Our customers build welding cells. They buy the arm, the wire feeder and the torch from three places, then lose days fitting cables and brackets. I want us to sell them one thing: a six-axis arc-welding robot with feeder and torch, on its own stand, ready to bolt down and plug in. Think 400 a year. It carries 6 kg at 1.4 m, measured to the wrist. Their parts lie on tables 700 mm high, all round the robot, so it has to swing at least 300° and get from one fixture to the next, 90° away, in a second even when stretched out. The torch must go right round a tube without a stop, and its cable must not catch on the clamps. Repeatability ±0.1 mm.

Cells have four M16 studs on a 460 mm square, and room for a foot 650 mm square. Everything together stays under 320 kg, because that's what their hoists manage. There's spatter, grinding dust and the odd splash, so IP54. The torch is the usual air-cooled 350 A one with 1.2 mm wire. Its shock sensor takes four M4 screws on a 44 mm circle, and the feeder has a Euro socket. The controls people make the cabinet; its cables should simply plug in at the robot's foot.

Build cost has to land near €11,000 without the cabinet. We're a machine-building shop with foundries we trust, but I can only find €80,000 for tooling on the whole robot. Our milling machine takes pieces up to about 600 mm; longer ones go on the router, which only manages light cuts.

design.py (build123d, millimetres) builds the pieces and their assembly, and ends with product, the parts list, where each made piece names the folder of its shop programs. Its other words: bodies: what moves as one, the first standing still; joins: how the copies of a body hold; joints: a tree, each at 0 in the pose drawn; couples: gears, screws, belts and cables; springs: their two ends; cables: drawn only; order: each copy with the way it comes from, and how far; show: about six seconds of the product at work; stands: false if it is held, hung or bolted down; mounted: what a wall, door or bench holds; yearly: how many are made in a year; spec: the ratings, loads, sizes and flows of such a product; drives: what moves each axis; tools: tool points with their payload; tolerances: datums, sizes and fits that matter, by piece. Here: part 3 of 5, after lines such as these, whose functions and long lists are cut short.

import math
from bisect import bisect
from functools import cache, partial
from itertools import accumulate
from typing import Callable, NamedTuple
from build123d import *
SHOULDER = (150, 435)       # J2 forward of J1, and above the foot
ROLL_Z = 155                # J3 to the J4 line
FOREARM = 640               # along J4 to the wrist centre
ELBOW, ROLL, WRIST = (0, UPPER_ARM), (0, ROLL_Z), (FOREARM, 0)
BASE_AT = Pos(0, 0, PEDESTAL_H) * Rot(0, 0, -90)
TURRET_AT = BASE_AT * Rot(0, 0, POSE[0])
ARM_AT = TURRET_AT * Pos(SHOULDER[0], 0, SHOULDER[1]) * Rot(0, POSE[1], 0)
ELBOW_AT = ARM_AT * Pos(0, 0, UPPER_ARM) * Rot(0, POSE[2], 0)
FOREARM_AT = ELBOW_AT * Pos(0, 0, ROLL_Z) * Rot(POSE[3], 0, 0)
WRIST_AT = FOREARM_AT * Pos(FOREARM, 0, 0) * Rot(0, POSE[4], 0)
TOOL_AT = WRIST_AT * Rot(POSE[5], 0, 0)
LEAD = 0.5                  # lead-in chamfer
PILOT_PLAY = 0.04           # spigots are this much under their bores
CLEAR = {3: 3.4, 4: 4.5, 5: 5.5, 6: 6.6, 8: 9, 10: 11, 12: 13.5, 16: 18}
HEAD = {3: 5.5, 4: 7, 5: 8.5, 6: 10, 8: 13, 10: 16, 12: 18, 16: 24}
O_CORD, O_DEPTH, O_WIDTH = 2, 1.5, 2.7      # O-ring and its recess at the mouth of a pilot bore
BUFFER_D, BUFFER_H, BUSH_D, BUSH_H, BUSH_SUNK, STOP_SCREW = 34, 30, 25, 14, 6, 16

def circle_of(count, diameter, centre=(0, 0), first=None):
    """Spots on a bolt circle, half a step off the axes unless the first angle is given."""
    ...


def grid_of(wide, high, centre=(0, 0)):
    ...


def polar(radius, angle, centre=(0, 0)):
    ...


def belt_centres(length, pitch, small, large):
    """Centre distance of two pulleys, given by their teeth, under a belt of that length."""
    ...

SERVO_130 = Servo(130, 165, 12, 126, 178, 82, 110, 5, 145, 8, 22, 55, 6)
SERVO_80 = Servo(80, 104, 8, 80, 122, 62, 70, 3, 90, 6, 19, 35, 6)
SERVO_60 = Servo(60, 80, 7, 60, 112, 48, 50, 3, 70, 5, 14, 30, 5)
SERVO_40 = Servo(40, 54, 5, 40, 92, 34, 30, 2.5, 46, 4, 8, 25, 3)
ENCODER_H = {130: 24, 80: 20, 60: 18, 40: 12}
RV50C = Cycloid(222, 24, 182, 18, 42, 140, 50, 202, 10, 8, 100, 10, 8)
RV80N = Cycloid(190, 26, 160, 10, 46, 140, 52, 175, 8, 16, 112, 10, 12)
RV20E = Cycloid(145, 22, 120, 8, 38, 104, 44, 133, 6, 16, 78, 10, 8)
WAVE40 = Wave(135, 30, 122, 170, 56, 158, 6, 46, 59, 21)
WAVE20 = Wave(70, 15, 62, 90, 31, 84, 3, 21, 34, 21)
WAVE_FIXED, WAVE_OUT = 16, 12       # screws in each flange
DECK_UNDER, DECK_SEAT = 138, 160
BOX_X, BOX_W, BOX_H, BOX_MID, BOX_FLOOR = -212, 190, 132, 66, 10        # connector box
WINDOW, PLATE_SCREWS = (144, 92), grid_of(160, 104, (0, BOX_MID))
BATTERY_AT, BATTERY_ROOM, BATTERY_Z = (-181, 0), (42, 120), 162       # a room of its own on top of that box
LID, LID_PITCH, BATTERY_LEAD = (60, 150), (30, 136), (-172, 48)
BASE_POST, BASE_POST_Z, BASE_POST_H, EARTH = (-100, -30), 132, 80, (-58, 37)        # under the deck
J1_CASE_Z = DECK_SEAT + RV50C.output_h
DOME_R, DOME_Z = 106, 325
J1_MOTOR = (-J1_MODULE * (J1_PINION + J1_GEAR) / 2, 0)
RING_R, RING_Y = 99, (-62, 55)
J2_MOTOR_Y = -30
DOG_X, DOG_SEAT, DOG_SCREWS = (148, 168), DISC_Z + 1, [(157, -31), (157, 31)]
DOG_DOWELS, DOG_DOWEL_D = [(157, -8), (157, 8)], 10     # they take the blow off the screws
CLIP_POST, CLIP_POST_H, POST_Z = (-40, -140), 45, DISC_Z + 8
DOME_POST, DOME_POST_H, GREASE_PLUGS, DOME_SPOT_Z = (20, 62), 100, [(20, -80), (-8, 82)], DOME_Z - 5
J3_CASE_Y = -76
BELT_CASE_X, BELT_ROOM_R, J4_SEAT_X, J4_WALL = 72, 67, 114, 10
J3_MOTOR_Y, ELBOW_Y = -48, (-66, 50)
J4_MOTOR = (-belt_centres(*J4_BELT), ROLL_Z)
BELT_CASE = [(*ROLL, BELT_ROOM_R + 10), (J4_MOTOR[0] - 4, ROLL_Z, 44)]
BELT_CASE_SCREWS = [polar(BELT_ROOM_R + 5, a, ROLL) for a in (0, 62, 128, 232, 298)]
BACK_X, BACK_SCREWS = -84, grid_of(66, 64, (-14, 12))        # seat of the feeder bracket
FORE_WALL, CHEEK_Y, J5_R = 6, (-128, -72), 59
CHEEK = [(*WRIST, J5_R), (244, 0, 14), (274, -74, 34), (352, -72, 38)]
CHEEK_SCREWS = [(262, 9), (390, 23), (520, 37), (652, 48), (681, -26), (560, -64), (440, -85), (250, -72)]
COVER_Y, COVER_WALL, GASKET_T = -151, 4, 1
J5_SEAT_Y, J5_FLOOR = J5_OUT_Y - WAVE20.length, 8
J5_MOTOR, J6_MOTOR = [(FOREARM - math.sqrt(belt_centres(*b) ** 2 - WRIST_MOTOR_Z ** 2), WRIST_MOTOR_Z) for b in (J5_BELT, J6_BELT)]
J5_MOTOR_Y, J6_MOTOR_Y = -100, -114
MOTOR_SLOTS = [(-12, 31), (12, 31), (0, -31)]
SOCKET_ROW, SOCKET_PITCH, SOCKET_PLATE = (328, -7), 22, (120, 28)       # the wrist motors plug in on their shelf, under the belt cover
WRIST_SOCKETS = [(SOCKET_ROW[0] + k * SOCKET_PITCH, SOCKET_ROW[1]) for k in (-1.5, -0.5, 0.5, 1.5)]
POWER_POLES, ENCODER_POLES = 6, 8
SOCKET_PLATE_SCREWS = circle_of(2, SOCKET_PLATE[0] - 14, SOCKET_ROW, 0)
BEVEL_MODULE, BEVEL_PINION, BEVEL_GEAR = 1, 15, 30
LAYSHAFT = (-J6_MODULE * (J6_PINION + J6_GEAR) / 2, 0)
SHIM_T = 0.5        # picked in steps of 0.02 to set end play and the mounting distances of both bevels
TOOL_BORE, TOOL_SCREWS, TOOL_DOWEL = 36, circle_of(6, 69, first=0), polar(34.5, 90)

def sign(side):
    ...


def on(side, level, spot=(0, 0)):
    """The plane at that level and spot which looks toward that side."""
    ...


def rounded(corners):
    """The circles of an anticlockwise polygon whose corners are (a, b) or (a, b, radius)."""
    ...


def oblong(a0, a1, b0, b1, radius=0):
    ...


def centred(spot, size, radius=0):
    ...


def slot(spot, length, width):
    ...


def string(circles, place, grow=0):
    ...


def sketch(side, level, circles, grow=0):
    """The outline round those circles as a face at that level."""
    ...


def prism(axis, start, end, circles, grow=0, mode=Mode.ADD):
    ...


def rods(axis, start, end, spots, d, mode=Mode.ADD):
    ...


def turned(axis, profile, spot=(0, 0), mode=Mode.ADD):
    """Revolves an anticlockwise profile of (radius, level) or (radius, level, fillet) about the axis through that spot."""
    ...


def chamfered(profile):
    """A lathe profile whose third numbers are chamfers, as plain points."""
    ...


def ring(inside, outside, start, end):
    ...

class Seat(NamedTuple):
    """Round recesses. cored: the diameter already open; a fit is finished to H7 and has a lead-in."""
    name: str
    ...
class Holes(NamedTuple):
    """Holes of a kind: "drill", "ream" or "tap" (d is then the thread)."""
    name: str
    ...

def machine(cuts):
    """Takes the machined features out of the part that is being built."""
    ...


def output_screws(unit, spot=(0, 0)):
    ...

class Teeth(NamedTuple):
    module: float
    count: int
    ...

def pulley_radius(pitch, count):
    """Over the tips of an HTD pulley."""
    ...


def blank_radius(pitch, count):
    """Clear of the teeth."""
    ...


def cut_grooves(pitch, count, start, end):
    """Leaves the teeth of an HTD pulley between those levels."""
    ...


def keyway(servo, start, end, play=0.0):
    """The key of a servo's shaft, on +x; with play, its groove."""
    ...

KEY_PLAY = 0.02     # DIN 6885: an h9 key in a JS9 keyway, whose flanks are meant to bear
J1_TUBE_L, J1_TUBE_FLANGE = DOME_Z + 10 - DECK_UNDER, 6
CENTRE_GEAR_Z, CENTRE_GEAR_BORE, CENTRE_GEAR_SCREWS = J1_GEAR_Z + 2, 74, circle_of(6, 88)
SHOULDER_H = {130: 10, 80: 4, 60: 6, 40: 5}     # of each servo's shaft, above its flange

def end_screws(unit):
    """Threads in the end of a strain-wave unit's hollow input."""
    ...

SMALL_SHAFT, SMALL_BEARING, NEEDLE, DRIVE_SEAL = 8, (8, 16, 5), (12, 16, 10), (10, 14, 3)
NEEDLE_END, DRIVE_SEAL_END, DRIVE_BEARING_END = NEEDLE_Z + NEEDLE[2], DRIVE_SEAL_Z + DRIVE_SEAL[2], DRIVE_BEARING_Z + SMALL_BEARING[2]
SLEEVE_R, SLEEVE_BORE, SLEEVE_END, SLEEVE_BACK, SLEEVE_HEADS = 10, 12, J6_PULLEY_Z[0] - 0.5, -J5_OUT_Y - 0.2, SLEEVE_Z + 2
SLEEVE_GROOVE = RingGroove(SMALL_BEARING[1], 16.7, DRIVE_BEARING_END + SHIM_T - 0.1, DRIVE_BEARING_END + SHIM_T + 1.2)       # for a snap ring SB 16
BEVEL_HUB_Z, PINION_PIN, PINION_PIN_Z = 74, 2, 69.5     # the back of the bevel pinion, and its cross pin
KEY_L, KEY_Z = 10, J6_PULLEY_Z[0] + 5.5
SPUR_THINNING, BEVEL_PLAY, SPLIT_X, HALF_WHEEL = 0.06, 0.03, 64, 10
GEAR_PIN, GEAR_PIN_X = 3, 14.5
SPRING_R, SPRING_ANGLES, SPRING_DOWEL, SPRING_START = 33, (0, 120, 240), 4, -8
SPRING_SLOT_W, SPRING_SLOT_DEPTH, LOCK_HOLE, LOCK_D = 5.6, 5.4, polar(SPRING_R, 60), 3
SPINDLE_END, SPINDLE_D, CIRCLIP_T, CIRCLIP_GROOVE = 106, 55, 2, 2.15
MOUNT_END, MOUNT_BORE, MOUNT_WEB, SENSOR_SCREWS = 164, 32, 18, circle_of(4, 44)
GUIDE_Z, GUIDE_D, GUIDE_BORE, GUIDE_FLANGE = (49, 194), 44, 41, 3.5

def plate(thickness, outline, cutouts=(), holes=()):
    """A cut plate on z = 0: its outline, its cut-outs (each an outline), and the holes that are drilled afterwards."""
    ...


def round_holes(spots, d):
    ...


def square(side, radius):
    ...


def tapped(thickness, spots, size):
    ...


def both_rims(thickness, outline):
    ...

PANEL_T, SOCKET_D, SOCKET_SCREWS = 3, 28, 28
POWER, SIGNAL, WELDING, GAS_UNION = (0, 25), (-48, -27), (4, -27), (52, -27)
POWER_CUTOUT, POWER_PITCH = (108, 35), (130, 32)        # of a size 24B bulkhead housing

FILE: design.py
PANEL_SCREWS, ROUND_SCREWS = [(a, b - BOX_MID) for a, b in PLATE_SCREWS], [p for s in (SIGNAL, WELDING) for p in grid_of(SOCKET_SCREWS, SOCKET_SCREWS, s)]
PANEL = (PANEL_T, centred((0, 0), (174, 118), 6),
         [centred(POWER, POWER_CUTOUT, 2), *round_holes([SIGNAL, WELDING], SOCKET_D + 0.5), *round_holes(PANEL_SCREWS, CLEAR[5]), *round_holes([GAS_UNION], 10.4)],
         [tapped(PANEL_T, ROUND_SCREWS, 3), tapped(PANEL_T, grid_of(*POWER_PITCH, POWER), 4)])


def make_connector_plate():
    with BuildPart() as part:
        plate(*PANEL)
    return part.part


# The battery board hangs under the lid of its room, and comes out with it
BOARD, BOARD_T, STANDOFF_H, LID_T = (112, 36), 1.6, 10, 3
BOARD_PITCH, CELL_HOLDER, BATTERY_HEADER = (102, 26), (-38, 7), 43
HOLDER_PEGS = [(CELL_HOLDER[0] + 2.75, CELL_HOLDER[1] + 6), (CELL_HOLDER[0] + 49.23, CELL_HOLDER[1] - 6)]      # of a Keystone 2460 AA holder
BOARD_HOLES, STANDOFFS = grid_of(*BOARD_PITCH), grid_of(*BOARD_PITCH[::-1], BATTERY_AT)
LID_OUTLINE, LID_HOLES = centred((0, 0), LID, 7), round_holes(grid_of(*LID_PITCH), CLEAR[4])
BATTERY_LID = (LID_T, LID_OUTLINE, LID_HOLES, [Holes("standoffs", "+Z", LID_T, grid_of(*BOARD_PITCH[::-1]), 4.2, LID_T, "ream", True)])
LID_GASKET = (GASKET_T, LID_OUTLINE, [centred((0, 0), BATTERY_ROOM, 4), *LID_HOLES])


def make_battery_lid():
    with BuildPart() as part:
        plate(*BATTERY_LID)
    return part.part


def make_lid_gasket():
    with BuildPart() as part:
        plate(*LID_GASKET)
    return part.part


def make_battery_board():
    with BuildPart() as part:
        plate(BOARD_T, oblong(-BOARD[0] / 2, BOARD[0] / 2, -BOARD[1] / 2, BOARD[1] / 2), round_holes(BOARD_HOLES, 3.2) + round_holes(HOLDER_PEGS, 2.64))
    return part.part


DOG_WING, DOG_H, DOG_HALF, DOG_SUNK = 12, 40, 16, 6      # the screws' heads are sunk so far that they pass 4 above the buffer
DOG_HOLES = [(y, x - DOG_X[0]) for x, y in DOG_SCREWS]
DOG = (DOG_X[1] - DOG_X[0], rounded([(44, -DOG_WING, 3), (44, 0, 1), (-44, 0, 1), (-44, -DOG_WING, 3), (-DOG_HALF, -DOG_WING, 3), (-DOG_HALF, -DOG_H, 2), (DOG_HALF, -DOG_H, 2), (DOG_HALF, -DOG_WING, 3)]), [],
       [Holes("screw holes", "+Y", 0, DOG_HOLES, CLEAR[8], DOG_WING, through=True),
        Holes("dowels", "+Y", 0, [(y, x - DOG_X[0]) for x, y in DOG_DOWELS], DOG_DOWEL_D, 13, "ream")])
DOG_CUTS = [Seat("counterbores", "-Y", -DOG_WING, DOG_HOLES, 14, DOG_SUNK)]


def make_stop_dog():
    with BuildPart() as part:
        plate(*DOG)
        machine(DOG_CUTS)
    return part.part


# Belt tension is set in the slots of the three motor plates
J4_PLATE_T, WRIST_PLATE_T = 6, 4


def from_behind(spot):
    return -spot[0], spot[1] - ROLL_Z


# The J4 belt is led onto the large pulley, and its tension felt, through a window in the plate. A lid shuts that, and is centred on the guide tube for its V-ring.
BELT_LID_T, BELT_LID_SCREWS = 2, [polar(59, a, ROLL) for a in (45, 112, 248, 315)]
J4_PLATE = (J4_PLATE_T, [(-3, 0, BELT_CASE[0][2] + 2.5), (*from_behind(BELT_CASE[1]), BELT_CASE[1][2] + 4)],
            [[(0, 0, 53), (20, -44.5, 5), (20, 44.5, 5)], [(*from_behind(J4_MOTOR), SERVO_60.pilot / 2 + 0.2)], *(slot(from_behind(s), 3, CLEAR[5]) for s in BELT_CASE_SCREWS)],
            [tapped(J4_PLATE_T, circle_of(4, SERVO_60.pcd, from_behind(J4_MOTOR)), SERVO_60.screw), tapped(J4_PLATE_T, [from_behind(s) for s in BELT_LID_SCREWS], 4)])
BELT_LID = (BELT_LID_T, [(0, 0, 65), (24, -55, 6), (24, 55, 6)], [[(0, 0, GUIDE_D / 2 + 1)], *(slot(from_behind(s), 3, CLEAR[4]) for s in BELT_LID_SCREWS)])
WRIST_PLATE = (WRIST_PLATE_T, oblong(-21, 21, -36.5, 37, 5), [[(0, 0, SERVO_40.pilot / 2 + 0.2)], *(slot(s, 3, CLEAR[4]) for s in MOTOR_SLOTS)],
               [tapped(WRIST_PLATE_T, circle_of(4, SERVO_40.pcd), SERVO_40.screw)])


def make_j4_motor_plate():
    with BuildPart() as part:
        plate(*J4_PLATE)
    return part.part


def make_belt_case_lid():
    with BuildPart() as part:
        plate(*BELT_LID)
    return part.part


SOCKET_PLATE_T, LATCH_H, EAR_ROOM, SOCKET_CUTOUT_H = 2, 7.4, 2, 9

def latch_width(poles):
    """Of a two-row latching connector with a pitch of 3."""
    return 1.5 * poles + 1


SOCKET_STRIP = (SOCKET_PLATE_T, centred(SOCKET_ROW, SOCKET_PLATE, 6),
                [*(centred(spot, (latch_width(poles) + 2 * EAR_ROOM, SOCKET_CUTOUT_H), 1) for spot, poles in zip(WRIST_SOCKETS, 2 * (POWER_POLES, ENCODER_POLES))),
                 *round_holes(SOCKET_PLATE_SCREWS, CLEAR[4])])


def make_socket_plate():
    with BuildPart() as part:
        plate(*SOCKET_STRIP)
    return part.part


# The forearm's leads part from the harness at two M23 plugs on a plate behind the elbow, drawn in the elbow's y and z.
# The plugs pass through the J4 reducer, belt and plates, so the forearm comes off as a unit and the belt is changed without opening the harness
PLUG_PLATE_T, PLUG_PLATE_SCREWS, ELBOW_SOCKETS, M23_BODY, M23_SCREWS = 3, [(20, 2), (20, 22)], [(74, 69), (74, 105)], 20, 22.6
ELBOW_SOCKET_SCREWS = [p for s in ELBOW_SOCKETS for p in grid_of(M23_SCREWS, M23_SCREWS, s)]
PLUG_PLATE = (PLUG_PLATE_T, rounded([(10, -8, 4), (56, -8, 10), (93, 40, 10), (93, 124, 6), (55, 124, 6), (55, 32, 16), (10, 32, 4)]),
              round_holes(ELBOW_SOCKETS, M23_BODY + 0.5) + round_holes(PLUG_PLATE_SCREWS, CLEAR[5]), [tapped(PLUG_PLATE_T, ELBOW_SOCKET_SCREWS, 3)])


def make_plug_plate():
    with BuildPart() as part:
        plate(*PLUG_PLATE)
    return part.part


def make_wrist_motor_plate():
    with BuildPart() as part:
        plate(*WRIST_PLATE)
    return part.part


def make_cover_gasket():
    with BuildPart() as part:
        prism("Z", 0, GASKET_T, CHEEK, -0.3)
        prism("Z", 0, GASKET_T, CHEEK, -FORE_WALL, Mode.SUBTRACT)
        rods("Z", 0, GASKET_T, CHEEK_SCREWS, 13)
        rods("Z", 0, GASKET_T, CHEEK_SCREWS, CLEAR[4], Mode.SUBTRACT)
    return part.part


class Flange(NamedTuple):
    """A flange bent by 90 degrees: the side it faces, where its outer face lies, from and to along the bend, and its outside depth.
    Past the bend it may be wider by a wing on each side, which shuts the corner."""
    side: str
    at: float
    start: float
    end: float
    deep: float
    up: bool = False
    wing: float = 0


class Tray(NamedTuple):
    """A sheet whose top lies on z = 0, with flanges bent down or up. Cut-outs are (side, outline), "+Z" for the top."""
    thickness: float
    radius: float
    top: tuple
    flanges: list
    cutouts: list = []
    holes: list = []


def winged(flange, sheet):
    """The corners of a flange's flat with its wings."""
    start, end, top = flange.start - flange.wing, flange.end + flange.wing, -sheet.radius - sheet.thickness
    return [(start, -flange.deep), (end, -flange.deep), (end, top - 1), (flange.end, top), (flange.start, top), (start, top - 1)]


def tray(sheet):
    t, r = sheet.thickness, sheet.radius
    prism("Z", -t, 0, oblong(*sheet.top))
    for f in sheet.flanges:
        s = sign(f.side)
        root, outer, inner = f.at - s * (r + t), f.at, f.at - s * t
        bend = [(root - s, 0), (outer, 0, r + t), (outer, -f.deep), (inner, -f.deep), (inner, -t, r), (root - s, -t)]
        bend = [(a, -t - z, *fillet) for a, z, *fillet in bend[::-1]] if f.up else bend
        prism("Y" if f.side[1] == "X" else "X", f.start, f.end, rounded(bend[::-s]))
        if f.wing:
            prism(f.side, outer, inner, rounded(winged(f, sheet)))
    for side, outline in sheet.cutouts:
        level = next((f.at for f in sheet.flanges if f.side == side), 0)
        prism(side, level, level - sign(side) * t, outline, mode=Mode.SUBTRACT)
    machine(sheet.holes)


# Feeder bracket, cover and cable support, in the elbow's x and y
SHELF_Z, SHELF_Y, SHELF_END, BRACKET_T = 90, (-142, 44), -340, 6
SHELF_FLAT = (SHELF_Y[0] + 2 * BRACKET_T, SHELF_Y[1] - 2 * BRACKET_T)
HOOD_Z, HOOD_X, HOOD_H, HOOD_T, HOOD_R = 278, (-345, -122), 164, 1.2, 6
FEEDER_SCREWS, HOOD_SCREWS = grid_of(150, 126, (-232, -37)), [(-315, SHELF_Z + 42), (-150, SHELF_Z + 42)]
BAR_SCREWS, BAR_CLIPS, BAR_T = [(-106, -58), (-106, -112)], [(-22, -206), (58, -318)], 8
BAR_ANGLE = math.degrees(math.atan2(BAR_CLIPS[1][1] - BAR_CLIPS[0][1], BAR_CLIPS[1][0] - BAR_CLIPS[0][0]))
BRACKET = Tray(BRACKET_T, BRACKET_T, (SHELF_END, BACK_X - 2 * BRACKET_T, *SHELF_FLAT),
               [Flange("-Y", SHELF_Y[0], SHELF_END, -126, 60, True), Flange("+Y", SHELF_Y[1], SHELF_END, -126, 60, True), Flange("+X", BACK_X, -90, SHELF_FLAT[1], SHELF_Z + 36)],
               [*(("+X", [(y, z - SHELF_Z, CLEAR[8] / 2)]) for y, z in BACK_SCREWS), ("+Z", oblong(-282, -182, -84, 0, 15))],
               [Holes("M6 threads", "+Z", 0, FEEDER_SCREWS + BAR_SCREWS, 6, BRACKET_T, "tap", True),
                Holes("plug plate screws", "+X", BACK_X, [(y, z - SHELF_Z) for y, z in PLUG_PLATE_SCREWS], 5, BRACKET_T, "tap", True),
                *(Holes("cover screws", side, y, [(x, z - SHELF_Z) for x, z in HOOD_SCREWS], 5, BRACKET_T, "tap", True) for side, y in zip(("-Y", "+Y"), SHELF_Y))])
HOOD_Y, HOOD_BEND = (SHELF_Y[0] - HOOD_T, SHELF_Y[1] + HOOD_T), HOOD_R + HOOD_T
HOOD_CORNER, HOOD_WING = HOOD_BEND + 0.3, HOOD_R - 0.5
WELD_NOTCH, WELD_NOTCH_W = (-76, 115), 48       # for the welding cable


def notch(y, wide, z):
    return [(y, z - HOOD_Z, wide / 2), (y, -HOOD_H - 10, wide / 2)]


HOOD = Tray(HOOD_T, HOOD_R, (HOOD_X[0] + HOOD_BEND, HOOD_X[1] - HOOD_BEND, HOOD_Y[0] + HOOD_BEND, HOOD_Y[1] - HOOD_BEND),
            [*(Flange(side, x, HOOD_Y[0] + HOOD_CORNER, HOOD_Y[1] - HOOD_CORNER, HOOD_H, wing=HOOD_WING) for side, x in zip(("-X", "+X"), HOOD_X)),
             *(Flange(side, y, HOOD_X[0] + HOOD_CORNER, HOOD_X[1] - HOOD_CORNER, HOOD_H, wing=HOOD_WING) for side, y in zip(("-Y", "+Y"), HOOD_Y))],
            [("+X", notch(0, 54, ROLL_Z)), ("+X", notch(WELD_NOTCH[0], WELD_NOTCH_W, WELD_NOTCH[1])), ("-X", notch(0, 24, ROLL_Z)),
             *((side, [(x, z - HOOD_Z, CLEAR[5] / 2)]) for side in ("-Y", "+Y") for x, z in HOOD_SCREWS)])
BAR = (BAR_T, [(BAR_SCREWS[0][0], BAR_SCREWS[0][1], 12), (BAR_SCREWS[1][0], BAR_SCREWS[1][1] - 4, 12), (*polar(30, BAR_ANGLE, BAR_CLIPS[1]), 17), (-64, -100, -20)],
       [], [Holes("screw holes", "+Z", BAR_T, BAR_SCREWS, CLEAR[6], BAR_T, through=True), tapped(BAR_T, BAR_CLIPS, 6)])
BAR_EDGES = both_rims(*BAR[:2])


def make_feeder_bracket():
    with BuildPart() as part:
        tray(BRACKET)
    return part.part


def make_feeder_cover():
    with BuildPart() as part:
        tray(HOOD)
    return part.part


def make_cable_support():
    with BuildPart() as part:
        plate(*BAR)
        machine(BAR_EDGES)
    return part.part


# ================================================================ bought parts
def hexagon(across, level, spot=(0, 0)):
    return sketch("Z", level, [(*p, 0) for p in circle_of(6, across / math.cos(math.pi / 6), spot, 0)])


@cache
def make_screw(standard, d, length):
    key = {3: 2.5, 4: 3, 5: 4, 6: 5, 8: 6, 10: 8, 12: 10, 16: 14}[d]
    shank = [(0, -length), (d * 0.39, -length), (d / 2, -length + d * 0.11), (d / 2, 0)]
    with BuildPart() as part:
        if standard == "ISO4762":
            turned("Z", [*shank, (HEAD[d] / 2, 0), (HEAD[d] / 2, 0.9 * d), (0.45 * HEAD[d], d), (0, d)])
            extrude(hexagon(key, d), 0.55 * d, dir=(0, 0, -1), mode=Mode.SUBTRACT)
        elif standard == "ISO7380":
            r, h = {3: 2.85, 4: 3.8, 5: 4.75, 6: 5.25}[d], 0.55 * d
            turned("Z", [*shank, (r, 0), (r, 0.15 * h), (0.9 * r, 0.4 * h), (0.45 * r, h), (0, h)])
            extrude(hexagon(0.62 * d, h), 0.6 * h, dir=(0, 0, -1), mode=Mode.SUBTRACT)
        elif standard == "ISO4017":
            turned("Z", [*shank, (0, 0)])
            extrude(hexagon(HEAD[d], 0), 0.66 * d, dir=(0, 0, 1))
        else:
            turned("Z", [*shank, (0, 0)])
            extrude(hexagon(d / 2, 0), 0.4 * length, dir=(0, 0, -1), mode=Mode.SUBTRACT)
    return part.part


@cache
def make_ring(bore, outside, width, chamfer=0):
    """A washer, shim, bush, standoff or lip seal."""
    with BuildPart() as part:
        turned("Z", chamfered([(*p, chamfer) if chamfer else p for p in ring(bore, outside, 0, width)]))
    return part.part


@cache
def make_bearing_rings(bore, outside, width):
    """Inner ring, and outer ring with the balls and seals as one body"""
    split = bore / 2 + (outside - bore) * 0.1625
    with BuildPart() as inner:
        turned("Z", chamfered([(bore / 2, 0, 0.3), (split, 0), (split, width), (bore / 2, width, 0.3)]))
    with BuildPart() as outer:
        land = outside / 2 - (split - bore / 2)
        turned("Z", chamfered([(split + 0.03, 0.3), (land, 0.3), (land, 0), (outside / 2, 0, 0.3), (outside / 2, width, 0.3), (land, width), (land, width - 0.3), (split + 0.03, width - 0.3)]))
    return inner.part, outer.part


@cache
def make_pin(d, length):
    with BuildPart() as part:
        turned("Z", chamfered([(0, 0), (d / 2, 0, d / 10), (d / 2, length, d / 10), (0, length)]))
    return part.part


def make_diamond_pin(d, length, shank):
    """Locating pin with a round p6 shank; its g6 head is relieved along x, and bears on two lands a third of its diameter wide."""
    tight, free = d / 2 + 0.01, d / 2 - 0.005
    with BuildPart() as part:
        turned("Z", chamfered([(0, 0), (tight, 0, d / 10), (tight, shank), (free, shank), (free, length, d / 10), (0, length)]))
        with BuildSketch(Plane.XY.offset(shank)):
            Circle(d)
            Polygon((0.4 * d, 0), (0, 0.8 * d), (-0.4 * d, 0), (0, -0.8 * d), mode=Mode.SUBTRACT)
        extrude(amount=length - shank, mode=Mode.SUBTRACT)
    return part.part


def make_spring_pin(d, length):
    """ISO 8752, drawn a little over its hole, which it springs into."""
    r, bore = d / 2 + 0.045, 0.3 * d
    with BuildPart() as part:
        turned("Z", chamfered([(bore, 0), (r, 0, d / 10), (r, length, d / 10), (bore, length)]))
        prism("Z", 0, length, oblong(0, d, -d / 20, d / 20), mode=Mode.SUBTRACT)
    return part.part


def make_stud(d, length):
    with BuildPart() as part:
        turned("Z", chamfered([(0, -length), (d / 2, -length, 0.6), (d / 2, 0), (0, 0)]))
    return part.part


def make_o_ring(bore, cord=O_CORD):
    with BuildPart() as part:
        Torus(bore / 2 + cord / 2, cord / 2)
    return part.part


def make_nut(d, height):
    with BuildPart() as part:
        extrude(hexagon(HEAD[d], 0), height, dir=(0, 0, 1))
        rods("Z", 0, height, [(0, 0)], d, Mode.SUBTRACT)
    return part.part


def make_circlip(groove):
    """DIN 471 retaining ring as it sits in that groove, with its lugs on +x; its width is drawn even"""
    lugs = [polar(groove.floor / 2 + 3.6, a) for a in (-11, 11)]
    with BuildPart() as part:
        turned("Z", ring(groove.floor, groove.floor + 9, 0, CIRCLIP_T))
        prism("Z", 0, CIRCLIP_T, oblong(0, groove.floor, -4, 4), mode=Mode.SUBTRACT)
        rods("Z", 0, CIRCLIP_T, lugs, 6.8)
        rods("Z", 0, CIRCLIP_T, lugs, 2.5, Mode.SUBTRACT)
    return part.part


def make_snap_ring():       # SB 16
    with BuildPart() as part:
        turned("Z", ring(SLEEVE_GROOVE.floor - 3.5, SLEEVE_GROOVE.floor, DRIVE_BEARING_END + SHIM_T, SLEEVE_GROOVE.end))
        prism("Z", DRIVE_BEARING_END, SLEEVE_END, oblong(-2, 2, 0, SLEEVE_R), mode=Mode.SUBTRACT)
    return part.part


POST_STUD, POST_THREAD = 9, 14


def make_clip_post(height):
    with BuildPart() as part:
        extrude(hexagon(13, 0), height, dir=(0, 0, 1))
        rods("Z", -POST_STUD, 0, [(0, 0)], 6)
        rods("Z", height - POST_THREAD, height, [(0, 0)], 6, Mode.SUBTRACT)
    return part.part


def make_lifting_eye():     # DIN 580 M12
    with BuildPart() as part:
        turned("Z", [(0, -20.5), (6, -20.5), (6, 0), (15, 0), (15, 5), (11, 10), (0, 10)])
        with Locations(Pos(0, 0, 28) * Rot(0, 90, 0)):
            Torus(21, 5)
    return part.part


# Stops lie beyond both ends of J1, J2 and J3; the controller alone limits the others. One that was hit at speed is replaced.
def make_buffer():
    with BuildPart() as part:
        turned("Z", [(BUSH_D / 2, 0), (BUFFER_D / 2, 0), (BUFFER_D / 2, BUFFER_H, 3), (BUSH_D / 2, BUFFER_H)])
    return part.part


def make_stop_bush():
    with BuildPart() as part:
        turned("Z", chamfered([(8.25, -BUSH_SUNK), (BUSH_D / 2 - 0.01, -BUSH_SUNK, LEAD), (BUSH_D / 2 - 0.01, 0), (BUSH_D / 2, 0), (BUSH_D / 2, BUSH_H), (8.25, BUSH_H)]))
    return part.part


EDGE_BUSH_GRIP, EDGE_BUSH_LIP = 7, 5


def make_edge_bush(outside, bore):
    """Pushed over the end of a tube, which lies on z = 0, it gives the cables a round lip."""
    grip, r = outside / 2 - 0.04, outside / 2 + 3
    with BuildPart() as part:
        turned("Z", [(grip, -EDGE_BUSH_GRIP, LEAD), (r, -EDGE_BUSH_GRIP), (r, EDGE_BUSH_LIP, 1), (bore / 2, EDGE_BUSH_LIP, 3.5), (bore / 2, 0), (grip, 0)])
    return part.part


V_RING_W = 7


def make_v_ring():
    """It is stretched onto the guide tube, and its lip is drawn a little into the face on z = 0."""
    r = GUIDE_D / 2 - 0.6
    with BuildPart() as part:
        turned("Z", [(r, 2.2), (r + 4.6, -0.3), (r + 5.2, 0.5), (r + 1.8, 2.8), (r + 4.2, 3), (r + 3.2, V_RING_W), (r, V_RING_W)])
    return part.part


# Each clip squeezes its rubber lining: the nine lines in the base pack into 36.3 and the four on the dome into 19.3,
# and under every clip the bundle or sleeve is built up with rubber tape to 1 over the clip's size
BUNDLE_D, DOME_BUNDLE_D, HARNESS_D, WELD_CABLE_D, CLIP_T, CLIP_W = 36, 19, 34, 30, 2, 18


def clip_centre(d):
    return d / 2 + 12, d / 2 + CLIP_T


@cache
def make_clip(d):
    """DIN 3016 P-clip: the screw stands on the origin, the cable runs along y; band and rubber lining are one closed ring"""
    with BuildPart() as part:
        rods("Y", -CLIP_W / 2, CLIP_W / 2, [clip_centre(d)], d + 2 * CLIP_T - 0.2)
        prism("Z", 0, CLIP_T, oblong(-8, clip_centre(d)[0] - 2, -8, 8, 3))
        rods("Y", -CLIP_W / 2, CLIP_W / 2, [clip_centre(d)], d, Mode.SUBTRACT)
        rods("Z", 0, CLIP_T, [(0, 0)], CLEAR[6], Mode.SUBTRACT)
    return part.part


CLAMP_H, CLAMP_W, CLAMP_THREAD = 27, 20, 8


def make_harness_clamp():
    """Pipe clamp that stands on its M6 nut, with the harness along y. It is screwed shut on the harness before that is drawn into the arm;
    halves, lining and their two screws are one closed ring"""
    r = HARNESS_D / 2 + 4
    with BuildPart() as part:
        extrude(hexagon(13, 0), CLAMP_THREAD, dir=(0, 0, 1))
        rods("Y", -CLAMP_W / 2, CLAMP_W / 2, [(0, CLAMP_H)], 2 * r)
        prism("Z", CLAMP_H - 2, CLAMP_H + 2, oblong(-r - 12, r + 12, -8, 8, 4))
        rods("Z", CLAMP_H - 5, CLAMP_H + 5, circle_of(2, 2 * r + 12, first=0), 8)
        rods("Y", -CLAMP_W / 2, CLAMP_W / 2, [(0, CLAMP_H)], HARNESS_D, Mode.SUBTRACT)
        rods("Z", 0, CLAMP_THREAD, [(0, 0)], 6, Mode.SUBTRACT)
    return part.part


def make_edge_trim(radius, arc, wall, lip, leg):
    """A length of rubber U section on the hollow edge of a wall, which it pinches; the middle of its arc lies on +y."""
    grip, half, crown = 0.43 * wall, wall / 2 + lip, radius - 1.5 * lip
    corners = [(crown, -half, 0.9 * half), (radius + leg, -half, lip / 2), (radius + leg, -grip), (radius, -grip),
               (radius, grip), (radius + leg, grip), (radius + leg, half, lip / 2), (crown, half, 0.9 * half)]
    with BuildPart() as part:
        revolve(string(rounded(corners), lambda p: Vector(*polar(p[0], 90 - arc / 2), p[1])), Axis.Z, arc)
    return part.part


def make_socket(pole=0):
    """A flange socket: multi-pin, or with one pole of that diameter for the welding current."""
    with BuildPart() as part:
        prism("Z", 0, 3, square(SOCKET_SCREWS + 8, 4))
        turned("Z", [(0, -16), (SOCKET_D / 2, -16), (SOCKET_D / 2, 0), (15, 3), (15, 20), (12.5, 20), (12.5, 8), (0, 8)])
        prism("Z", 8, 20, oblong(10.5, 13.5, -1.5, 1.5))      # key
        if pole:
            rods("Z", 8, 19, [(0, 0)], pole)
        rods("Z", 0, 3, grid_of(SOCKET_SCREWS, SOCKET_SCREWS), CLEAR[3], Mode.SUBTRACT)
    return part.part


POWER_FLANGE_T, POWER_DEPTH = 4.5, 20


def make_power_socket():
    """Size 24B bulkhead housing with its modules, coding pin and the pivots of its lever; contacts and lever are left out"""
    with BuildPart() as part:
        prism("Z", 0, POWER_FLANGE_T, centred((0, 0), (140, 43), 5))
        prism("Z", POWER_FLANGE_T, 28, centred((0, 0), (120, 42), 5))
        prism("Z", 14, 28, centred((0, 0), (112, 35), 2), mode=Mode.SUBTRACT)
        prism("Z", -POWER_DEPTH, 0, centred((0, 0), POWER_CUTOUT, 2), -0.5)
        rods("Z", 14, 27, [(52, 13.5)], 4)
        rods("X", -65, 65, [(0, 18)], 8)
        prism("Z", 14, 28, centred((0, 0), (112, 9)), mode=Mode.SUBTRACT)
        rods("Z", 0, POWER_FLANGE_T, grid_of(*POWER_PITCH), CLEAR[4], Mode.SUBTRACT)
    return part.part


WRIST_SOCKET_H, WRIST_SOCKET_BACK, WRIST_PLUG_END, CATCH_Z, BARB, LATCH_WALL = 8, 9, 16, 4.5, 0.6, 0.8


def make_wrist_socket(poles):
    """Its two ears snap into the plate from behind. Its crimp contacts are pushed in once their lead has been drawn through J4."""
    wide, top = latch_width(poles), LATCH_H / 2
    ear = wide / 2 + EAR_ROOM - 0.1
    with BuildPart() as part:
        prism("Z", -WRIST_SOCKET_BACK, WRIST_SOCKET_H, centred((0, 0), (wide, LATCH_H)))
        prism("Z", -1.5, 0, centred((0, 0), (wide, SOCKET_CUTOUT_H + 2)))
        prism("Z", 0, SOCKET_PLATE_T, centred((0, 0), (wide, SOCKET_CUTOUT_H - 0.3)))
        for s in (1, -1):
            prism("Y", -2, 2, [(s * x, z, 0) for x, z in ((ear - LATCH_WALL, -1), (ear, -1), (ear, SOCKET_PLATE_T), (ear + BARB, SOCKET_PLATE_T), (ear, CATCH_Z), (ear, WRIST_SOCKET_H),
                                                          (0, WRIST_SOCKET_H), (0, WRIST_SOCKET_H - LATCH_WALL), (ear - LATCH_WALL, WRIST_SOCKET_H - LATCH_WALL))])
        prism("X", -1, 1, rounded([(top, CATCH_Z), (top + BARB, CATCH_Z), (top, WRIST_SOCKET_H - 1)]))      # catch for the plug's latch
        prism("Z", 1, WRIST_SOCKET_H, centred((0, 0), (wide - 2 * LATCH_WALL, LATCH_H - 2 * LATCH_WALL)), mode=Mode.SUBTRACT)
    return part.part


def make_wrist_plug(poles):
    """On a motor's own lead, drawn as it is latched in its socket; the keyed sleeves of its contacts are one nose"""
    wide, top = latch_width(poles), LATCH_H / 2
    under, over = top + BARB + 0.2, top + BARB + 0.2 + LATCH_WALL
    with BuildPart() as part:
        prism("Z", WRIST_SOCKET_H, WRIST_PLUG_END, centred((0, 0), (wide, LATCH_H)))
        prism("Z", 1.5, WRIST_SOCKET_H, centred((0, 0), (wide - 2 * LATCH_WALL - 0.2, LATCH_H - 2 * LATCH_WALL - 0.2)))
        prism("X", -2, 2, rounded([(under, CATCH_Z - 2), (over, CATCH_Z - 2), (over, WRIST_PLUG_END), (0, WRIST_PLUG_END), (0, WRIST_PLUG_END - 2),
                                   (under, WRIST_PLUG_END - 2), (under, CATCH_Z), (top + 0.1, CATCH_Z)]))
    return part.part


M23_D, M23_FLANGE_T, M23_THREAD, M23_NUT_Z, M23_BACK, M23_END = 23, 3, (10, 22), 13, 32, 56


def make_elbow_socket(key):
    """M23 flange socket with a cable clamp behind; power and encoder sockets have their keys at different angles."""
    r, (floor, mouth) = M23_D / 2, M23_THREAD
    with BuildPart() as part:
        prism("Z", 0, M23_FLANGE_T, square(30, 3))
        turned("Z", [(0, -M23_BACK), (8.5, -M23_BACK, 2), (8.5, -22), (M23_BODY / 2, -22), (M23_BODY / 2, 0), (r, 0), (r, mouth), (r - 2, mouth), (r - 2, floor), (0, floor)])
        rods("Z", floor, mouth, [polar(r - 2, key)], 2)
        rods("Z", 0, M23_FLANGE_T, grid_of(M23_SCREWS, M23_SCREWS), CLEAR[3], Mode.SUBTRACT)
    return part.part


def make_elbow_plug(key):
    """M23 plug with its coupling nut and cable clamp, drawn as it is screwed home on its socket."""
    r, (floor, mouth) = M23_D / 2, M23_THREAD
    with BuildPart() as part:
        turned("Z", [(0, floor + 0.5), (r - 2.1, floor + 0.5), (r - 2.1, mouth), (r, mouth), (r, M23_NUT_Z), (r + 2, M23_NUT_Z), (r + 2, 33, 1), (r, 33), (r, 46, 2), (9, 46), (9, M23_END, 2), (0, M23_END)])
        rods("Z", floor, mouth, [polar(r - 2, key)], 2.3, Mode.SUBTRACT)
    return part.part


UNION_L = 22


def make_gas_union():
    """Bulkhead union with an M10 x 1 shank and a hose tail at each end."""
    with BuildPart() as part:
        extrude(hexagon(14, 0), 5, dir=(0, 0, 1))
        rods("Z", -10, 0, [(0, 0)], 10)
        rods("Z", -UNION_L, UNION_L, [(0, 0)], 5)
        rods("Z", -UNION_L, UNION_L, [(0, 0)], 3, Mode.SUBTRACT)
    return part.part


def servo_plugs(servo):
    """Where the power and the encoder cable end, on +x, and the plugs' diameter."""
    high = 0.17 * servo.flange
    return [(servo.body / 2 + high, 0, -servo.length + 0.25 * servo.flange), (servo.cap / 2 + high, 0, -servo.length - ENCODER_H[servo.flange] / 2)], 0.2 * servo.flange


def rotor_profile(servo, play=0.0):
    r, drum = servo.shaft / 2 + 1.5 + play, servo.flange * 0.22 + play
    return [(0, -0.8 * servo.length - play), (r, -0.8 * servo.length - play), (r, -0.6 * servo.length - play), (drum, -0.6 * servo.length - play),
            (drum, -0.2 * servo.length + play), (r, -0.2 * servo.length + play)]


@cache
def make_servo(servo):
    """Stator, brake and encoder in their case; the flange's face is z = 0 and the shaft points to +z."""
    screws, cap, (plugs, plug) = circle_of(4, servo.pcd), servo.length + ENCODER_H[servo.flange], servo_plugs(servo)
    cut = lambda side: [(*p, 0) for a, b in ((1, 1), (-1, 1), (-1, -1), (1, -1)) for p in ((a * side / 2, b * (servo.corners / 2 ** 0.5 - side / 2)), (a * (servo.corners / 2 ** 0.5 - side / 2), b * side / 2))[::a * b]]
    with BuildPart() as part:
        prism("Z", -servo.length, -servo.plate, cut(servo.body))
        if servo is SERVO_130:
            # the seam of the end shield, and two flutes along each side
            seam, half = 16 - servo.length, servo.body / 2
            extrude(sketch("Z", seam, square(servo.flange, 0)) - sketch("Z", seam, square(servo.body - 2, 0)), 1, dir=(0, 0, 1), mode=Mode.SUBTRACT)
            rods("Z", seam, -servo.plate, grid_of(2 * half, half) + grid_of(half, 2 * half), 4, Mode.SUBTRACT)
        rods("Z", -servo.length, -servo.plate, screws, HEAD[servo.screw] + 2, Mode.SUBTRACT)
        extrude([sketch("Z", -servo.length, [(*s, HEAD[servo.screw] / 2 + 0.9), (1.5 * s[0], 1.5 * s[1], 1.4 * HEAD[servo.screw])]) for s in screws], servo.length - servo.plate, dir=(0, 0, 1), mode=Mode.SUBTRACT)
        prism("Z", -servo.plate, 0, cut(servo.flange))
        turned("Z", [(0, -cap), (servo.cap / 2, -cap, servo.cap / 12), (servo.cap / 2, -servo.length), (0, -servo.length)])
        turned("Z", chamfered([(0, 0), (servo.pilot / 2 - PILOT_PLAY / 2, 0), (servo.pilot / 2 - PILOT_PLAY / 2, servo.pilot_h, LEAD), (0, servo.pilot_h)]))
        for (x, y, z), d in zip(plugs, (plug, 0.65 * plug)):
            rods("X", 0.4 * servo.cap, x, [(y, z)], d)
        rods("Z", -servo.plate, 0, screws, CLEAR[servo.screw], Mode.SUBTRACT)
        if servo is SERVO_130:
            rods("Z", -servo.length - 6, -servo.length, grid_of(108, 66), HEAD[6])      # heads of the end shield's screws
        room = rotor_profile(servo, 0.05)
        turned("Z", [*room, (room[-1][0], 20), (0, 20)], mode=Mode.SUBTRACT)
    return part.part


@cache
def make_rotor(servo):
    top, r = SHOULDER_H[servo.flange], servo.shaft / 2
    with BuildPart() as part:
        turned("Z", chamfered([*rotor_profile(servo), (r + 1.5, top), (r, top), (r, servo.shaft_l, LEAD), (0, servo.shaft_l)]))
        prism(**keyway(servo, 0.4 * servo.shaft_l, servo.shaft_l - 2))
        if servo is SERVO_130:
            rods("Z", servo.shaft_l - 18, servo.shaft_l, [(0, 0)], 6, Mode.SUBTRACT)
    return part.part


CYCLOID_THREAD, WAVE_THREAD, INPUT_THREAD = 21, 11, 9
INPUT_D = {RV50C: 80, RV80N: 36, RV20E: 32}


def carrier_profile(unit, play=0.0):
    """The outside of a cycloidal reducer's output, which runs in the case's two bearings."""
    r, z = unit.output / 2 - PILOT_PLAY / 2 + play, 5 - unit.spigot_h - play
    return [(r, z), (r, 6 - play), (r + 5, 6 - play), (r + 5, 18 + play), (r, 18 + play)]


def make_cycloid_case(unit):
    """z = 0 is the mounting face, and the output looks toward +z."""
    hole, r, room = INPUT_D[unit] / 2 + 0.05, unit.spigot / 2 - PILOT_PLAY / 2, carrier_profile(unit, 0.05)
    with BuildPart() as part:
        turned("Z", chamfered([(hole, -unit.spigot_h), (r, -unit.spigot_h, LEAD), (r, 0), (unit.outside / 2, 0, LEAD), (unit.outside / 2, unit.flange, 1), (r - 1, unit.flange),
                               (r - 1, unit.nose_h, 1), (room[0][0], unit.nose_h), *room[::-1], (hole, room[0][1])]))
        rods("Z", 0, unit.flange, circle_of(unit.case_count, unit.case_pcd), CLEAR[unit.case_screw], Mode.SUBTRACT)
    return part.part


def input_profile(unit, play=0.0):
    r = INPUT_D[unit] / 2 + play
    return [(r, 2 - play), (r + 4, 2 - play), (r + 4, 12 + play), (r, 12 + play), (r, 28 + play)]


def make_cycloid_output(unit):
    """Its middle is open, for the cable tube or for the grease."""
    outside, room, bore = carrier_profile(unit), input_profile(unit, 0.05), 33 if unit is RV50C else 15
    with BuildPart() as part:
        turned("Z", chamfered([(room[0][0], outside[0][1]), *outside, (outside[0][0], unit.output_h, LEAD), (bore, unit.output_h), (bore, room[-1][1]), *room[::-1]]))
        rods("Z", unit.output_h - CYCLOID_THREAD, unit.output_h, output_screws(unit), unit.output_screw, Mode.SUBTRACT)
    return part.part


def make_cycloid_input(unit, servo):
    """The eccentric shaft, with a keyed bore for the servo."""
    outside, end = input_profile(unit), -unit.spigot_h - 9
    with BuildPart() as part:
        turned("Z", chamfered([(servo.shaft / 2, end, LEAD), (outside[0][0], end, 1), *outside, (0, 28), (0, 25), (servo.shaft / 2, 25)]))
        prism(**keyway(servo, end, 24, KEY_PLAY), mode=Mode.SUBTRACT)
    return part.part


J1_INPUT_TOP = J1_CASE_Z - CENTRE_GEAR_Z


def make_hollow_input():
    outside, top, pilot = input_profile(RV50C), J1_INPUT_TOP, CENTRE_GEAR_BORE / 2 - PILOT_PLAY / 2
    with BuildPart() as part:
        turned("Z", chamfered([(33, top - 4), (pilot, top - 4, LEAD), (pilot, top), (51, top, 1), (51, top + 16), (outside[0][0], top + 16), *outside, (33, 28)]))
        rods("Z", top, top + 13, CENTRE_GEAR_SCREWS, 5, Mode.SUBTRACT)
    return part.part


def wave_race(unit, play=0.0):
    """The crossed-roller bearing's inner ring, on the fixed part."""
    r, z = unit.fixed / 2 - 3 + play, unit.fixed_h
    return [(r, z + 4 - play), (r + 4, z + 4 - play), (r + 4, z + 9 + play), (r, z + 9 + play), (r, unit.length - 4 + play)]


def wave_input_profile(unit, play=0.0):
    r = unit.shaft / 2 - PILOT_PLAY / 2 + play
    return [(r, 3 - play), (r + 3, 3 - play), (r + 3, 11 + play), (r, 11 + play)]


def make_wave_fixed(unit):
    """Circular spline; z = 0 is its face, and the output lies toward +z."""
    race, room, r = wave_race(unit), wave_input_profile(unit, 0.05), unit.fixed / 2 - PILOT_PLAY / 2
    with BuildPart() as part:
        turned("Z", chamfered([(room[0][0], 0), (r, 0, LEAD), (r, unit.fixed_h), (race[0][0], unit.fixed_h), *race, (room[0][0], race[-1][1]), *room[::-1]]))
        rods("Z", 0, WAVE_THREAD, circle_of(WAVE_FIXED, unit.fixed_pcd), unit.screw, Mode.SUBTRACT)
    return part.part


def make_wave_output(unit):
    """Flexspline and the bearing's outer ring."""
    room, hole, r = wave_race(unit, 0.05), unit.shaft / 2 + 0.05, unit.output / 2 - PILOT_PLAY / 2
    with BuildPart() as part:
        turned("Z", chamfered([(room[0][0], unit.fixed_h + 1), (r, unit.fixed_h + 1, LEAD), (r, unit.length, LEAD), (hole, unit.length), (hole, room[-1][1]), *room[::-1]]))
        rods("Z", 0, unit.length, circle_of(WAVE_OUT, unit.output_pcd), CLEAR[unit.screw], Mode.SUBTRACT)
    return part.part


def make_wave_input(unit):
    """Wave generator on its hollow shaft."""
    outside = wave_input_profile(unit)
    with BuildPart() as part:
        turned("Z", chamfered([(unit.bore / 2, -unit.shaft_l), (outside[0][0], -unit.shaft_l, LEAD), *outside, (outside[0][0], unit.length - 1), (unit.bore / 2, unit.length - 1)]))
        rods("Z", -unit.shaft_l, INPUT_THREAD - unit.shaft_l, end_screws(unit), 3, Mode.SUBTRACT)
    return part.part


BELT_Z = {60: (14, 29), 40: (15, 24)}       # where each servo's belt runs, above its flange
SET_SCREW_Z = 9.5


def make_motor_pulley(belt, servo):
    """Flanged stock pulley, drawn on the servo's shaft, with a keyway on +x and a set screw on -x."""
    (start, end), r, low, bore = BELT_Z[servo.flange], blank_radius(belt[1], belt[2]), SHOULDER_H[servo.flange], servo.shaft / 2
    with BuildPart() as part:
        turned("Z", chamfered([(bore, low, 0.3), (r - 1, low), (r - 1, start - 1.3), (r + 2.4, start - 1.3), (r + 2.4, start - 0.3), (r, start - 0.3), (r, end + 0.3), (r + 2.4, end + 0.3),
                               (r + 2.4, end + 1.3), (bore, end + 1.3)]))
        cut_grooves(belt[1], belt[2], start - 0.3, end + 0.3)
        prism(**keyway(servo, low, end + 2, KEY_PLAY), mode=Mode.SUBTRACT)
        rods("X", -r, 0, [(0, SET_SCREW_Z)], 4, Mode.SUBTRACT)
    return part.part


def make_belt(belt, servo):
    """The belt's back, round the motor pulley on the origin and the large one on +x; its teeth are left out."""
    loop = [(0, 0, pulley_radius(belt[1], belt[2])), (belt_centres(*belt), 0, pulley_radius(belt[1], belt[3]))]
    with BuildPart() as part:
        prism("Z", *BELT_Z[servo.flange], loop, 0.38 * belt[1])
        prism("Z", *BELT_Z[servo.flange], loop, 0.01, Mode.SUBTRACT)
    return part.part


def make_key():     # DIN 6885 A, 2 x 2
    with BuildPart() as part:
        prism("X", 2.8, 4.8, [(0, KEY_Z + way * (KEY_L / 2 - 1), 0.99) for way in (1, -1)])
    return part.part


BEVEL_FACE = 5


def make_bevel(count, mate, bore, hub, back, pin, pin_z, first):
    """Straight bevel gear with the apex of its pitch cone on the origin, and the hole for its cross pin."""
    m, cone = BEVEL_MODULE, math.atan2(count, mate)
    distance, spur = m * count / 2 / math.sin(cone), Teeth(m, count / math.cos(cone), 0, 0, backlash=BEVEL_PLAY / 2)
    pitch, small = m * spur.count / 2, 1 - BEVEL_FACE / distance
    on_back_cone = lambda up, across=0: Vector(distance * math.sin(cone) + up * math.cos(cone), across, distance * math.cos(cone) - up * math.sin(cone))
    flank = [(r * math.cos(a := spur.half_angle(r)) - pitch, r * math.sin(a)) for r in (pitch + k * m for k in (-1.6, -0.5, 0, 0.5, 0.95))]
    outline = [on_back_cone(u, v) for u, v in flank] + [on_back_cone(u, -v) for u, v in flank[::-1]]
    tooth = Solid.make_loft([Wire.make_polygon([p * f for p in outline]) for f in (small + 0.005, 0.995)], ruled=True)
    root, heel = on_back_cone(-1.25 * m), on_back_cone(-1.25 * m - 1.2)
    with BuildPart() as part:
        turned("Z", [(bore / 2, root.Z * small + 1), (heel.X * small, heel.Z * small), (root.X * small, root.Z * small), (root.X, root.Z), (heel.X, heel.Z),
                     (hub / 2, heel.Z + 0.5), (hub / 2, back), (bore / 2, back)])
        add([tooth.rotate(Axis.Z, first + 360 * k / count) for k in range(count)])
        rods("X", -hub, hub, [(0, pin_z)], pin, Mode.SUBTRACT)
    return part.part


def make_bevel_pinion():
    return make_bevel(BEVEL_PINION, BEVEL_GEAR, 6, 12, BEVEL_HUB_Z + LAYSHAFT[0], PINION_PIN, PINION_PIN_Z + LAYSHAFT[0], 180 / BEVEL_PINION)


def make_bevel_gear():
    return make_bevel(BEVEL_GEAR, BEVEL_PINION, SMALL_SHAFT, 16, 18, GEAR_PIN, GEAR_PIN_X, 0)


FEEDER_X = (-318, -146)

def make_wire_feeder():
    """Four-roll feeder on its insulating foot, with the motor to one side and a Euro central socket on the J4 line."""
    rear, front = FEEDER_X
    with BuildPart() as part:
        prism("Z", SHELF_Z, SHELF_Z + 8, oblong(rear, front, -110, SHELF_FLAT[1], 6))
        rods("Z", SHELF_Z, SHELF_Z + 8, FEEDER_SCREWS, CLEAR[6], Mode.SUBTRACT)
        prism("Y", -24, 4, oblong(rear + 22, front - 22, SHELF_Z + 6, 226, 12))
        turned("Y", [(0, -128), (38, -128, 6), (38, -52), (46, -52), (46, -22), (0, -22)], (-232, 160))
        rods("Y", 4, 18, grid_of(56, 38, (-232, ROLL_Z)), 37)       # drive and pressure rolls
        rods("Z", 222, 256, [(-260, -8), (-204, -8)], 18)       # pressure knobs
        turned("X", [(0, front - 24), (19, front - 24), (19, front + 8), (24, front + 8), (24, front + 42, 3), (15, front + 42), (15, front + 62), (0, front + 62)], ROLL)
        rods("X", rear - 42, rear + 24, [ROLL], 16)     # wire inlet
        rods("X", front - 26, front - 4, [(-70, 112)], 24)      # welding current terminal
        prism("Z", SHELF_Z + 6, 104, oblong(front - 26, front - 8, -80, -60))
    return part.part


SENSOR_L, BOOT_END, NUT_END = 41, 94, 114
NECK_STRAIGHT, NECK_R, NECK_ANGLE, NECK_TAIL, NOZZLE_L = 150, 60, 45, 14, 62
NECK_END = Pos(NECK_R, 0, NECK_STRAIGHT) * Rot(0, NECK_ANGLE, 0) * Pos(-NECK_R, 0, NECK_TAIL)


def make_shock_sensor():
    with BuildPart() as part:
        turned("Z", chamfered([(11.5, -3), (MOUNT_BORE / 2 - 0.02, -3, LEAD), (MOUNT_BORE / 2 - 0.02, 0), (40, 0, LEAD), (40, 9, 1), (30, 9), (30, SENSOR_L, 2), (15, SENSOR_L), (15, NUT_END - 6), (8, NUT_END - 6),
                               (8, 80), (2, 80), (2, 20), (11.5, 20)]))
        rods("Z", 0, 10, SENSOR_SCREWS, 4, Mode.SUBTRACT)
        rods("Z", 0, 9, TOOL_SCREWS, 7.6, Mode.SUBTRACT)        # the mount's screws pass through
    return part.part


def make_sensor_boot():
    with BuildPart() as part:
        turned("Z", [(24, SENSOR_L), (27.5, SENSOR_L), (27.5, 52, 3), (24.5, 57, 3), (26.5, 63, 3), (22.5, 70, 3), (24, 77, 3), (20, 85, 3), (20, BOOT_END), (15, BOOT_END), (15, 84), (24, 50)])
    return part.part


def make_hand_nut():
    with BuildPart() as part:
        turned("Z", chamfered([(15, BOOT_END), (19, BOOT_END, 1), (19, NUT_END, 4), (8, NUT_END), (8, NUT_END - 6), (15, NUT_END - 6)]))
        rods("Z", BOOT_END, NUT_END, circle_of(8, 42), 6, Mode.SUBTRACT)
    return part.part


def make_torch_neck():
    with BuildPart() as part:
        tube = lambda plane: Face(Wire.make_circle(8, plane), [Wire.make_circle(2, plane)])
        extrude(tube(Plane.XY.offset(80)), NECK_STRAIGHT - 80)
        revolve(tube(Plane.XY.offset(NECK_STRAIGHT)), Axis((NECK_R, 0, NECK_STRAIGHT), (0, 1, 0)), NECK_ANGLE)
        extrude(tube(Plane(NECK_END * Pos(0, 0, -NECK_TAIL))), NECK_TAIL + 20)
    return part.part


def make_gas_nozzle():
    with BuildPart() as part:
        turned("Z", [(8, 0), (10.5, 0), (10.5, NOZZLE_L - 20), (8.5, NOZZLE_L), (7.3, NOZZLE_L), (8, NOZZLE_L - 20)])
    return part.part


def make_contact_tip():
    """With its holder, whose cross holes let the shielding gas into the nozzle."""
    with BuildPart() as part:
        turned("Z", [(1.5, 12), (2, 12), (2, 20), (6, 20), (6, 34), (4, 36), (4, NOZZLE_L - 6), (2, NOZZLE_L - 1), (0.65, NOZZLE_L - 1), (0.65, 32), (1.5, 30)])
        rods("X", -6, 6, [(0, 23)], 2.5, Mode.SUBTRACT)
        rods("Y", -6, 6, [(0, 27)], 2.5, Mode.SUBTRACT)
    return part.part


# ================================================================ where everything sits
FRAMES = {"base": BASE_AT, **dict.fromkeys(("turret", "J1 input", "J1 rotor", "J2 rotor"), TURRET_AT), "upper arm": ARM_AT,
          **dict.fromkeys(("elbow", "J3 rotor", "J4 input", "J4 rotor"), ELBOW_AT), **dict.fromkeys(("forearm", "J5 input", "J5 rotor", "J6 rotor"), FOREARM_AT),
          **dict.fromkeys(("wrist", "J6 shaft", "layshaft"), WRIST_AT), "tool": TOOL_AT}


def at(body, side, level, spot=(0, 0), turn=0):
    """The place of a piece whose z looks toward that side of its link."""
    return FRAMES[body] * on(side, level, spot).location * Rot(0, 0, turn)


J1_UNIT, J2_UNIT, J3_UNIT = ("-Z", J1_CASE_Z), ("-Y", RING_Y[0]), ("-Y", J3_CASE_Y)
J4_UNIT, J5_UNIT = ("+X", J4_SEAT_X), ("+Y", J5_SEAT_Y)
J4_MOTOR_X, J4_PULLEY_X, J5_PULLEY_Y = BELT_CASE_X - J4_PLATE_T, J4_SEAT_X - WAVE40.shaft_l, J5_SEAT_Y - WAVE20.shaft_l
J1_SERVO, J2_SERVO, J3_SERVO = ("-Z", DOME_Z, J1_MOTOR), ("-Y", J2_MOTOR_Y, SHOULDER), ("-Y", J3_MOTOR_Y, (0, 0))
J4_SERVO, J5_SERVO, J6_SERVO = ("+X", J4_MOTOR_X, J4_MOTOR), ("-Y", J5_MOTOR_Y, J5_MOTOR), ("-Y", J6_MOTOR_Y, J6_MOTOR)
SERVOS = {"J1": ("turret", SERVO_130, J1_SERVO, -90), "J2": ("turret", SERVO_130, J2_SERVO, 180), "J3": ("elbow", SERVO_80, J3_SERVO, 0),
          "J4": ("elbow", SERVO_60, J4_SERVO, 180), "J5": ("forearm", SERVO_40, J5_SERVO, 0), "J6": ("forearm", SERVO_40, J6_SERVO, 180)}
PINION_Z, PANEL_X = DOME_Z - SHOULDER_H[130], BOX_X - PANEL_T
LID_TOP, BAR_TOP, BELT_LID_X = BATTERY_Z + GASKET_T + LID_T, SHELF_Z + BAR_T, J4_MOTOR_X - BELT_LID_T
BOARD_Z, SOCKET_PLATE_Y, J1_TUBE_TOP = LID_TOP - STANDOFF_H, J5_MOTOR_Y - SOCKET_PLATE_T, DECK_UNDER + J1_TUBE_L
POST_TOP, DOME_POST_TOP, BASE_POST_END = POST_Z + CLIP_POST_H, DOME_SPOT_Z + DOME_POST_H, BASE_POST_Z - BASE_POST_H
PLUG_PLATE_X = BACK_X - BRACKET_T
LOW_TRIM_Y, HIGH_TRIM_Y, TRIM_LEAN, TRIM_ARC = -208.2, -212.4, 13, 110      # the window trims lean with the arm's skin
SPINDLE_BEARINGS = (50, 65, 7), (SPINDLE_D, 72, 9)
WASHER_T, HUB_WASHER_T, END_WASHER_T = 3, 2, 1


def servo_at(joint):
    body, _, place, turn = SERVOS[joint]
    return at(body, *place, turn)


def belt_at(joint):
    """A wrist belt leans up from its motor to the wrist centre."""
    side, level, (x, z) = SERVOS[joint][2]
    return at("forearm", side, level, (x, z), math.degrees(math.atan2(-z, FOREARM - x)))


def trim_at(window, level, turn):
    """The place of a window's trim, whose middle lies at that level."""
    return at("upper arm", "-Y", level, window, turn) * Pos(0, window[2], 0) * Rot(TRIM_LEAN, 0, 0) * Pos(0, -window[2], 0)


def spring_at(angle):
    return at("tool", "+X", SPLIT_X - SPRING_SLOT_DEPTH / 2, turn=angle) * Pos(SPRING_R, SPRING_START, 0) * Rot(-90, 0, 0)


def on_panel(spots):
    return [(-a, BOX_MID + b) for a, b in spots]


class Standard(NamedTuple):
    """The copies of a standard part: the side of their link that their z looks toward, their level, their spots and their turn about z."""
    body: str
    entry: dict
    make: Callable
    side: str
    level: float
    spots: list = [(0, 0)]
    turn: float = 0


def screws(body, d, length, *place, standard="ISO4762"):
    return Standard(body, {"bought": f"{standard} M{d}x{length}", "finish": "blackened steel"}, partial(make_screw, standard, d, length), *place)


def dowels(body, d, length, *place):
    return Standard(body, {"bought": f"ISO2338 {d}x{length}"}, partial(make_pin, d, length), *place)
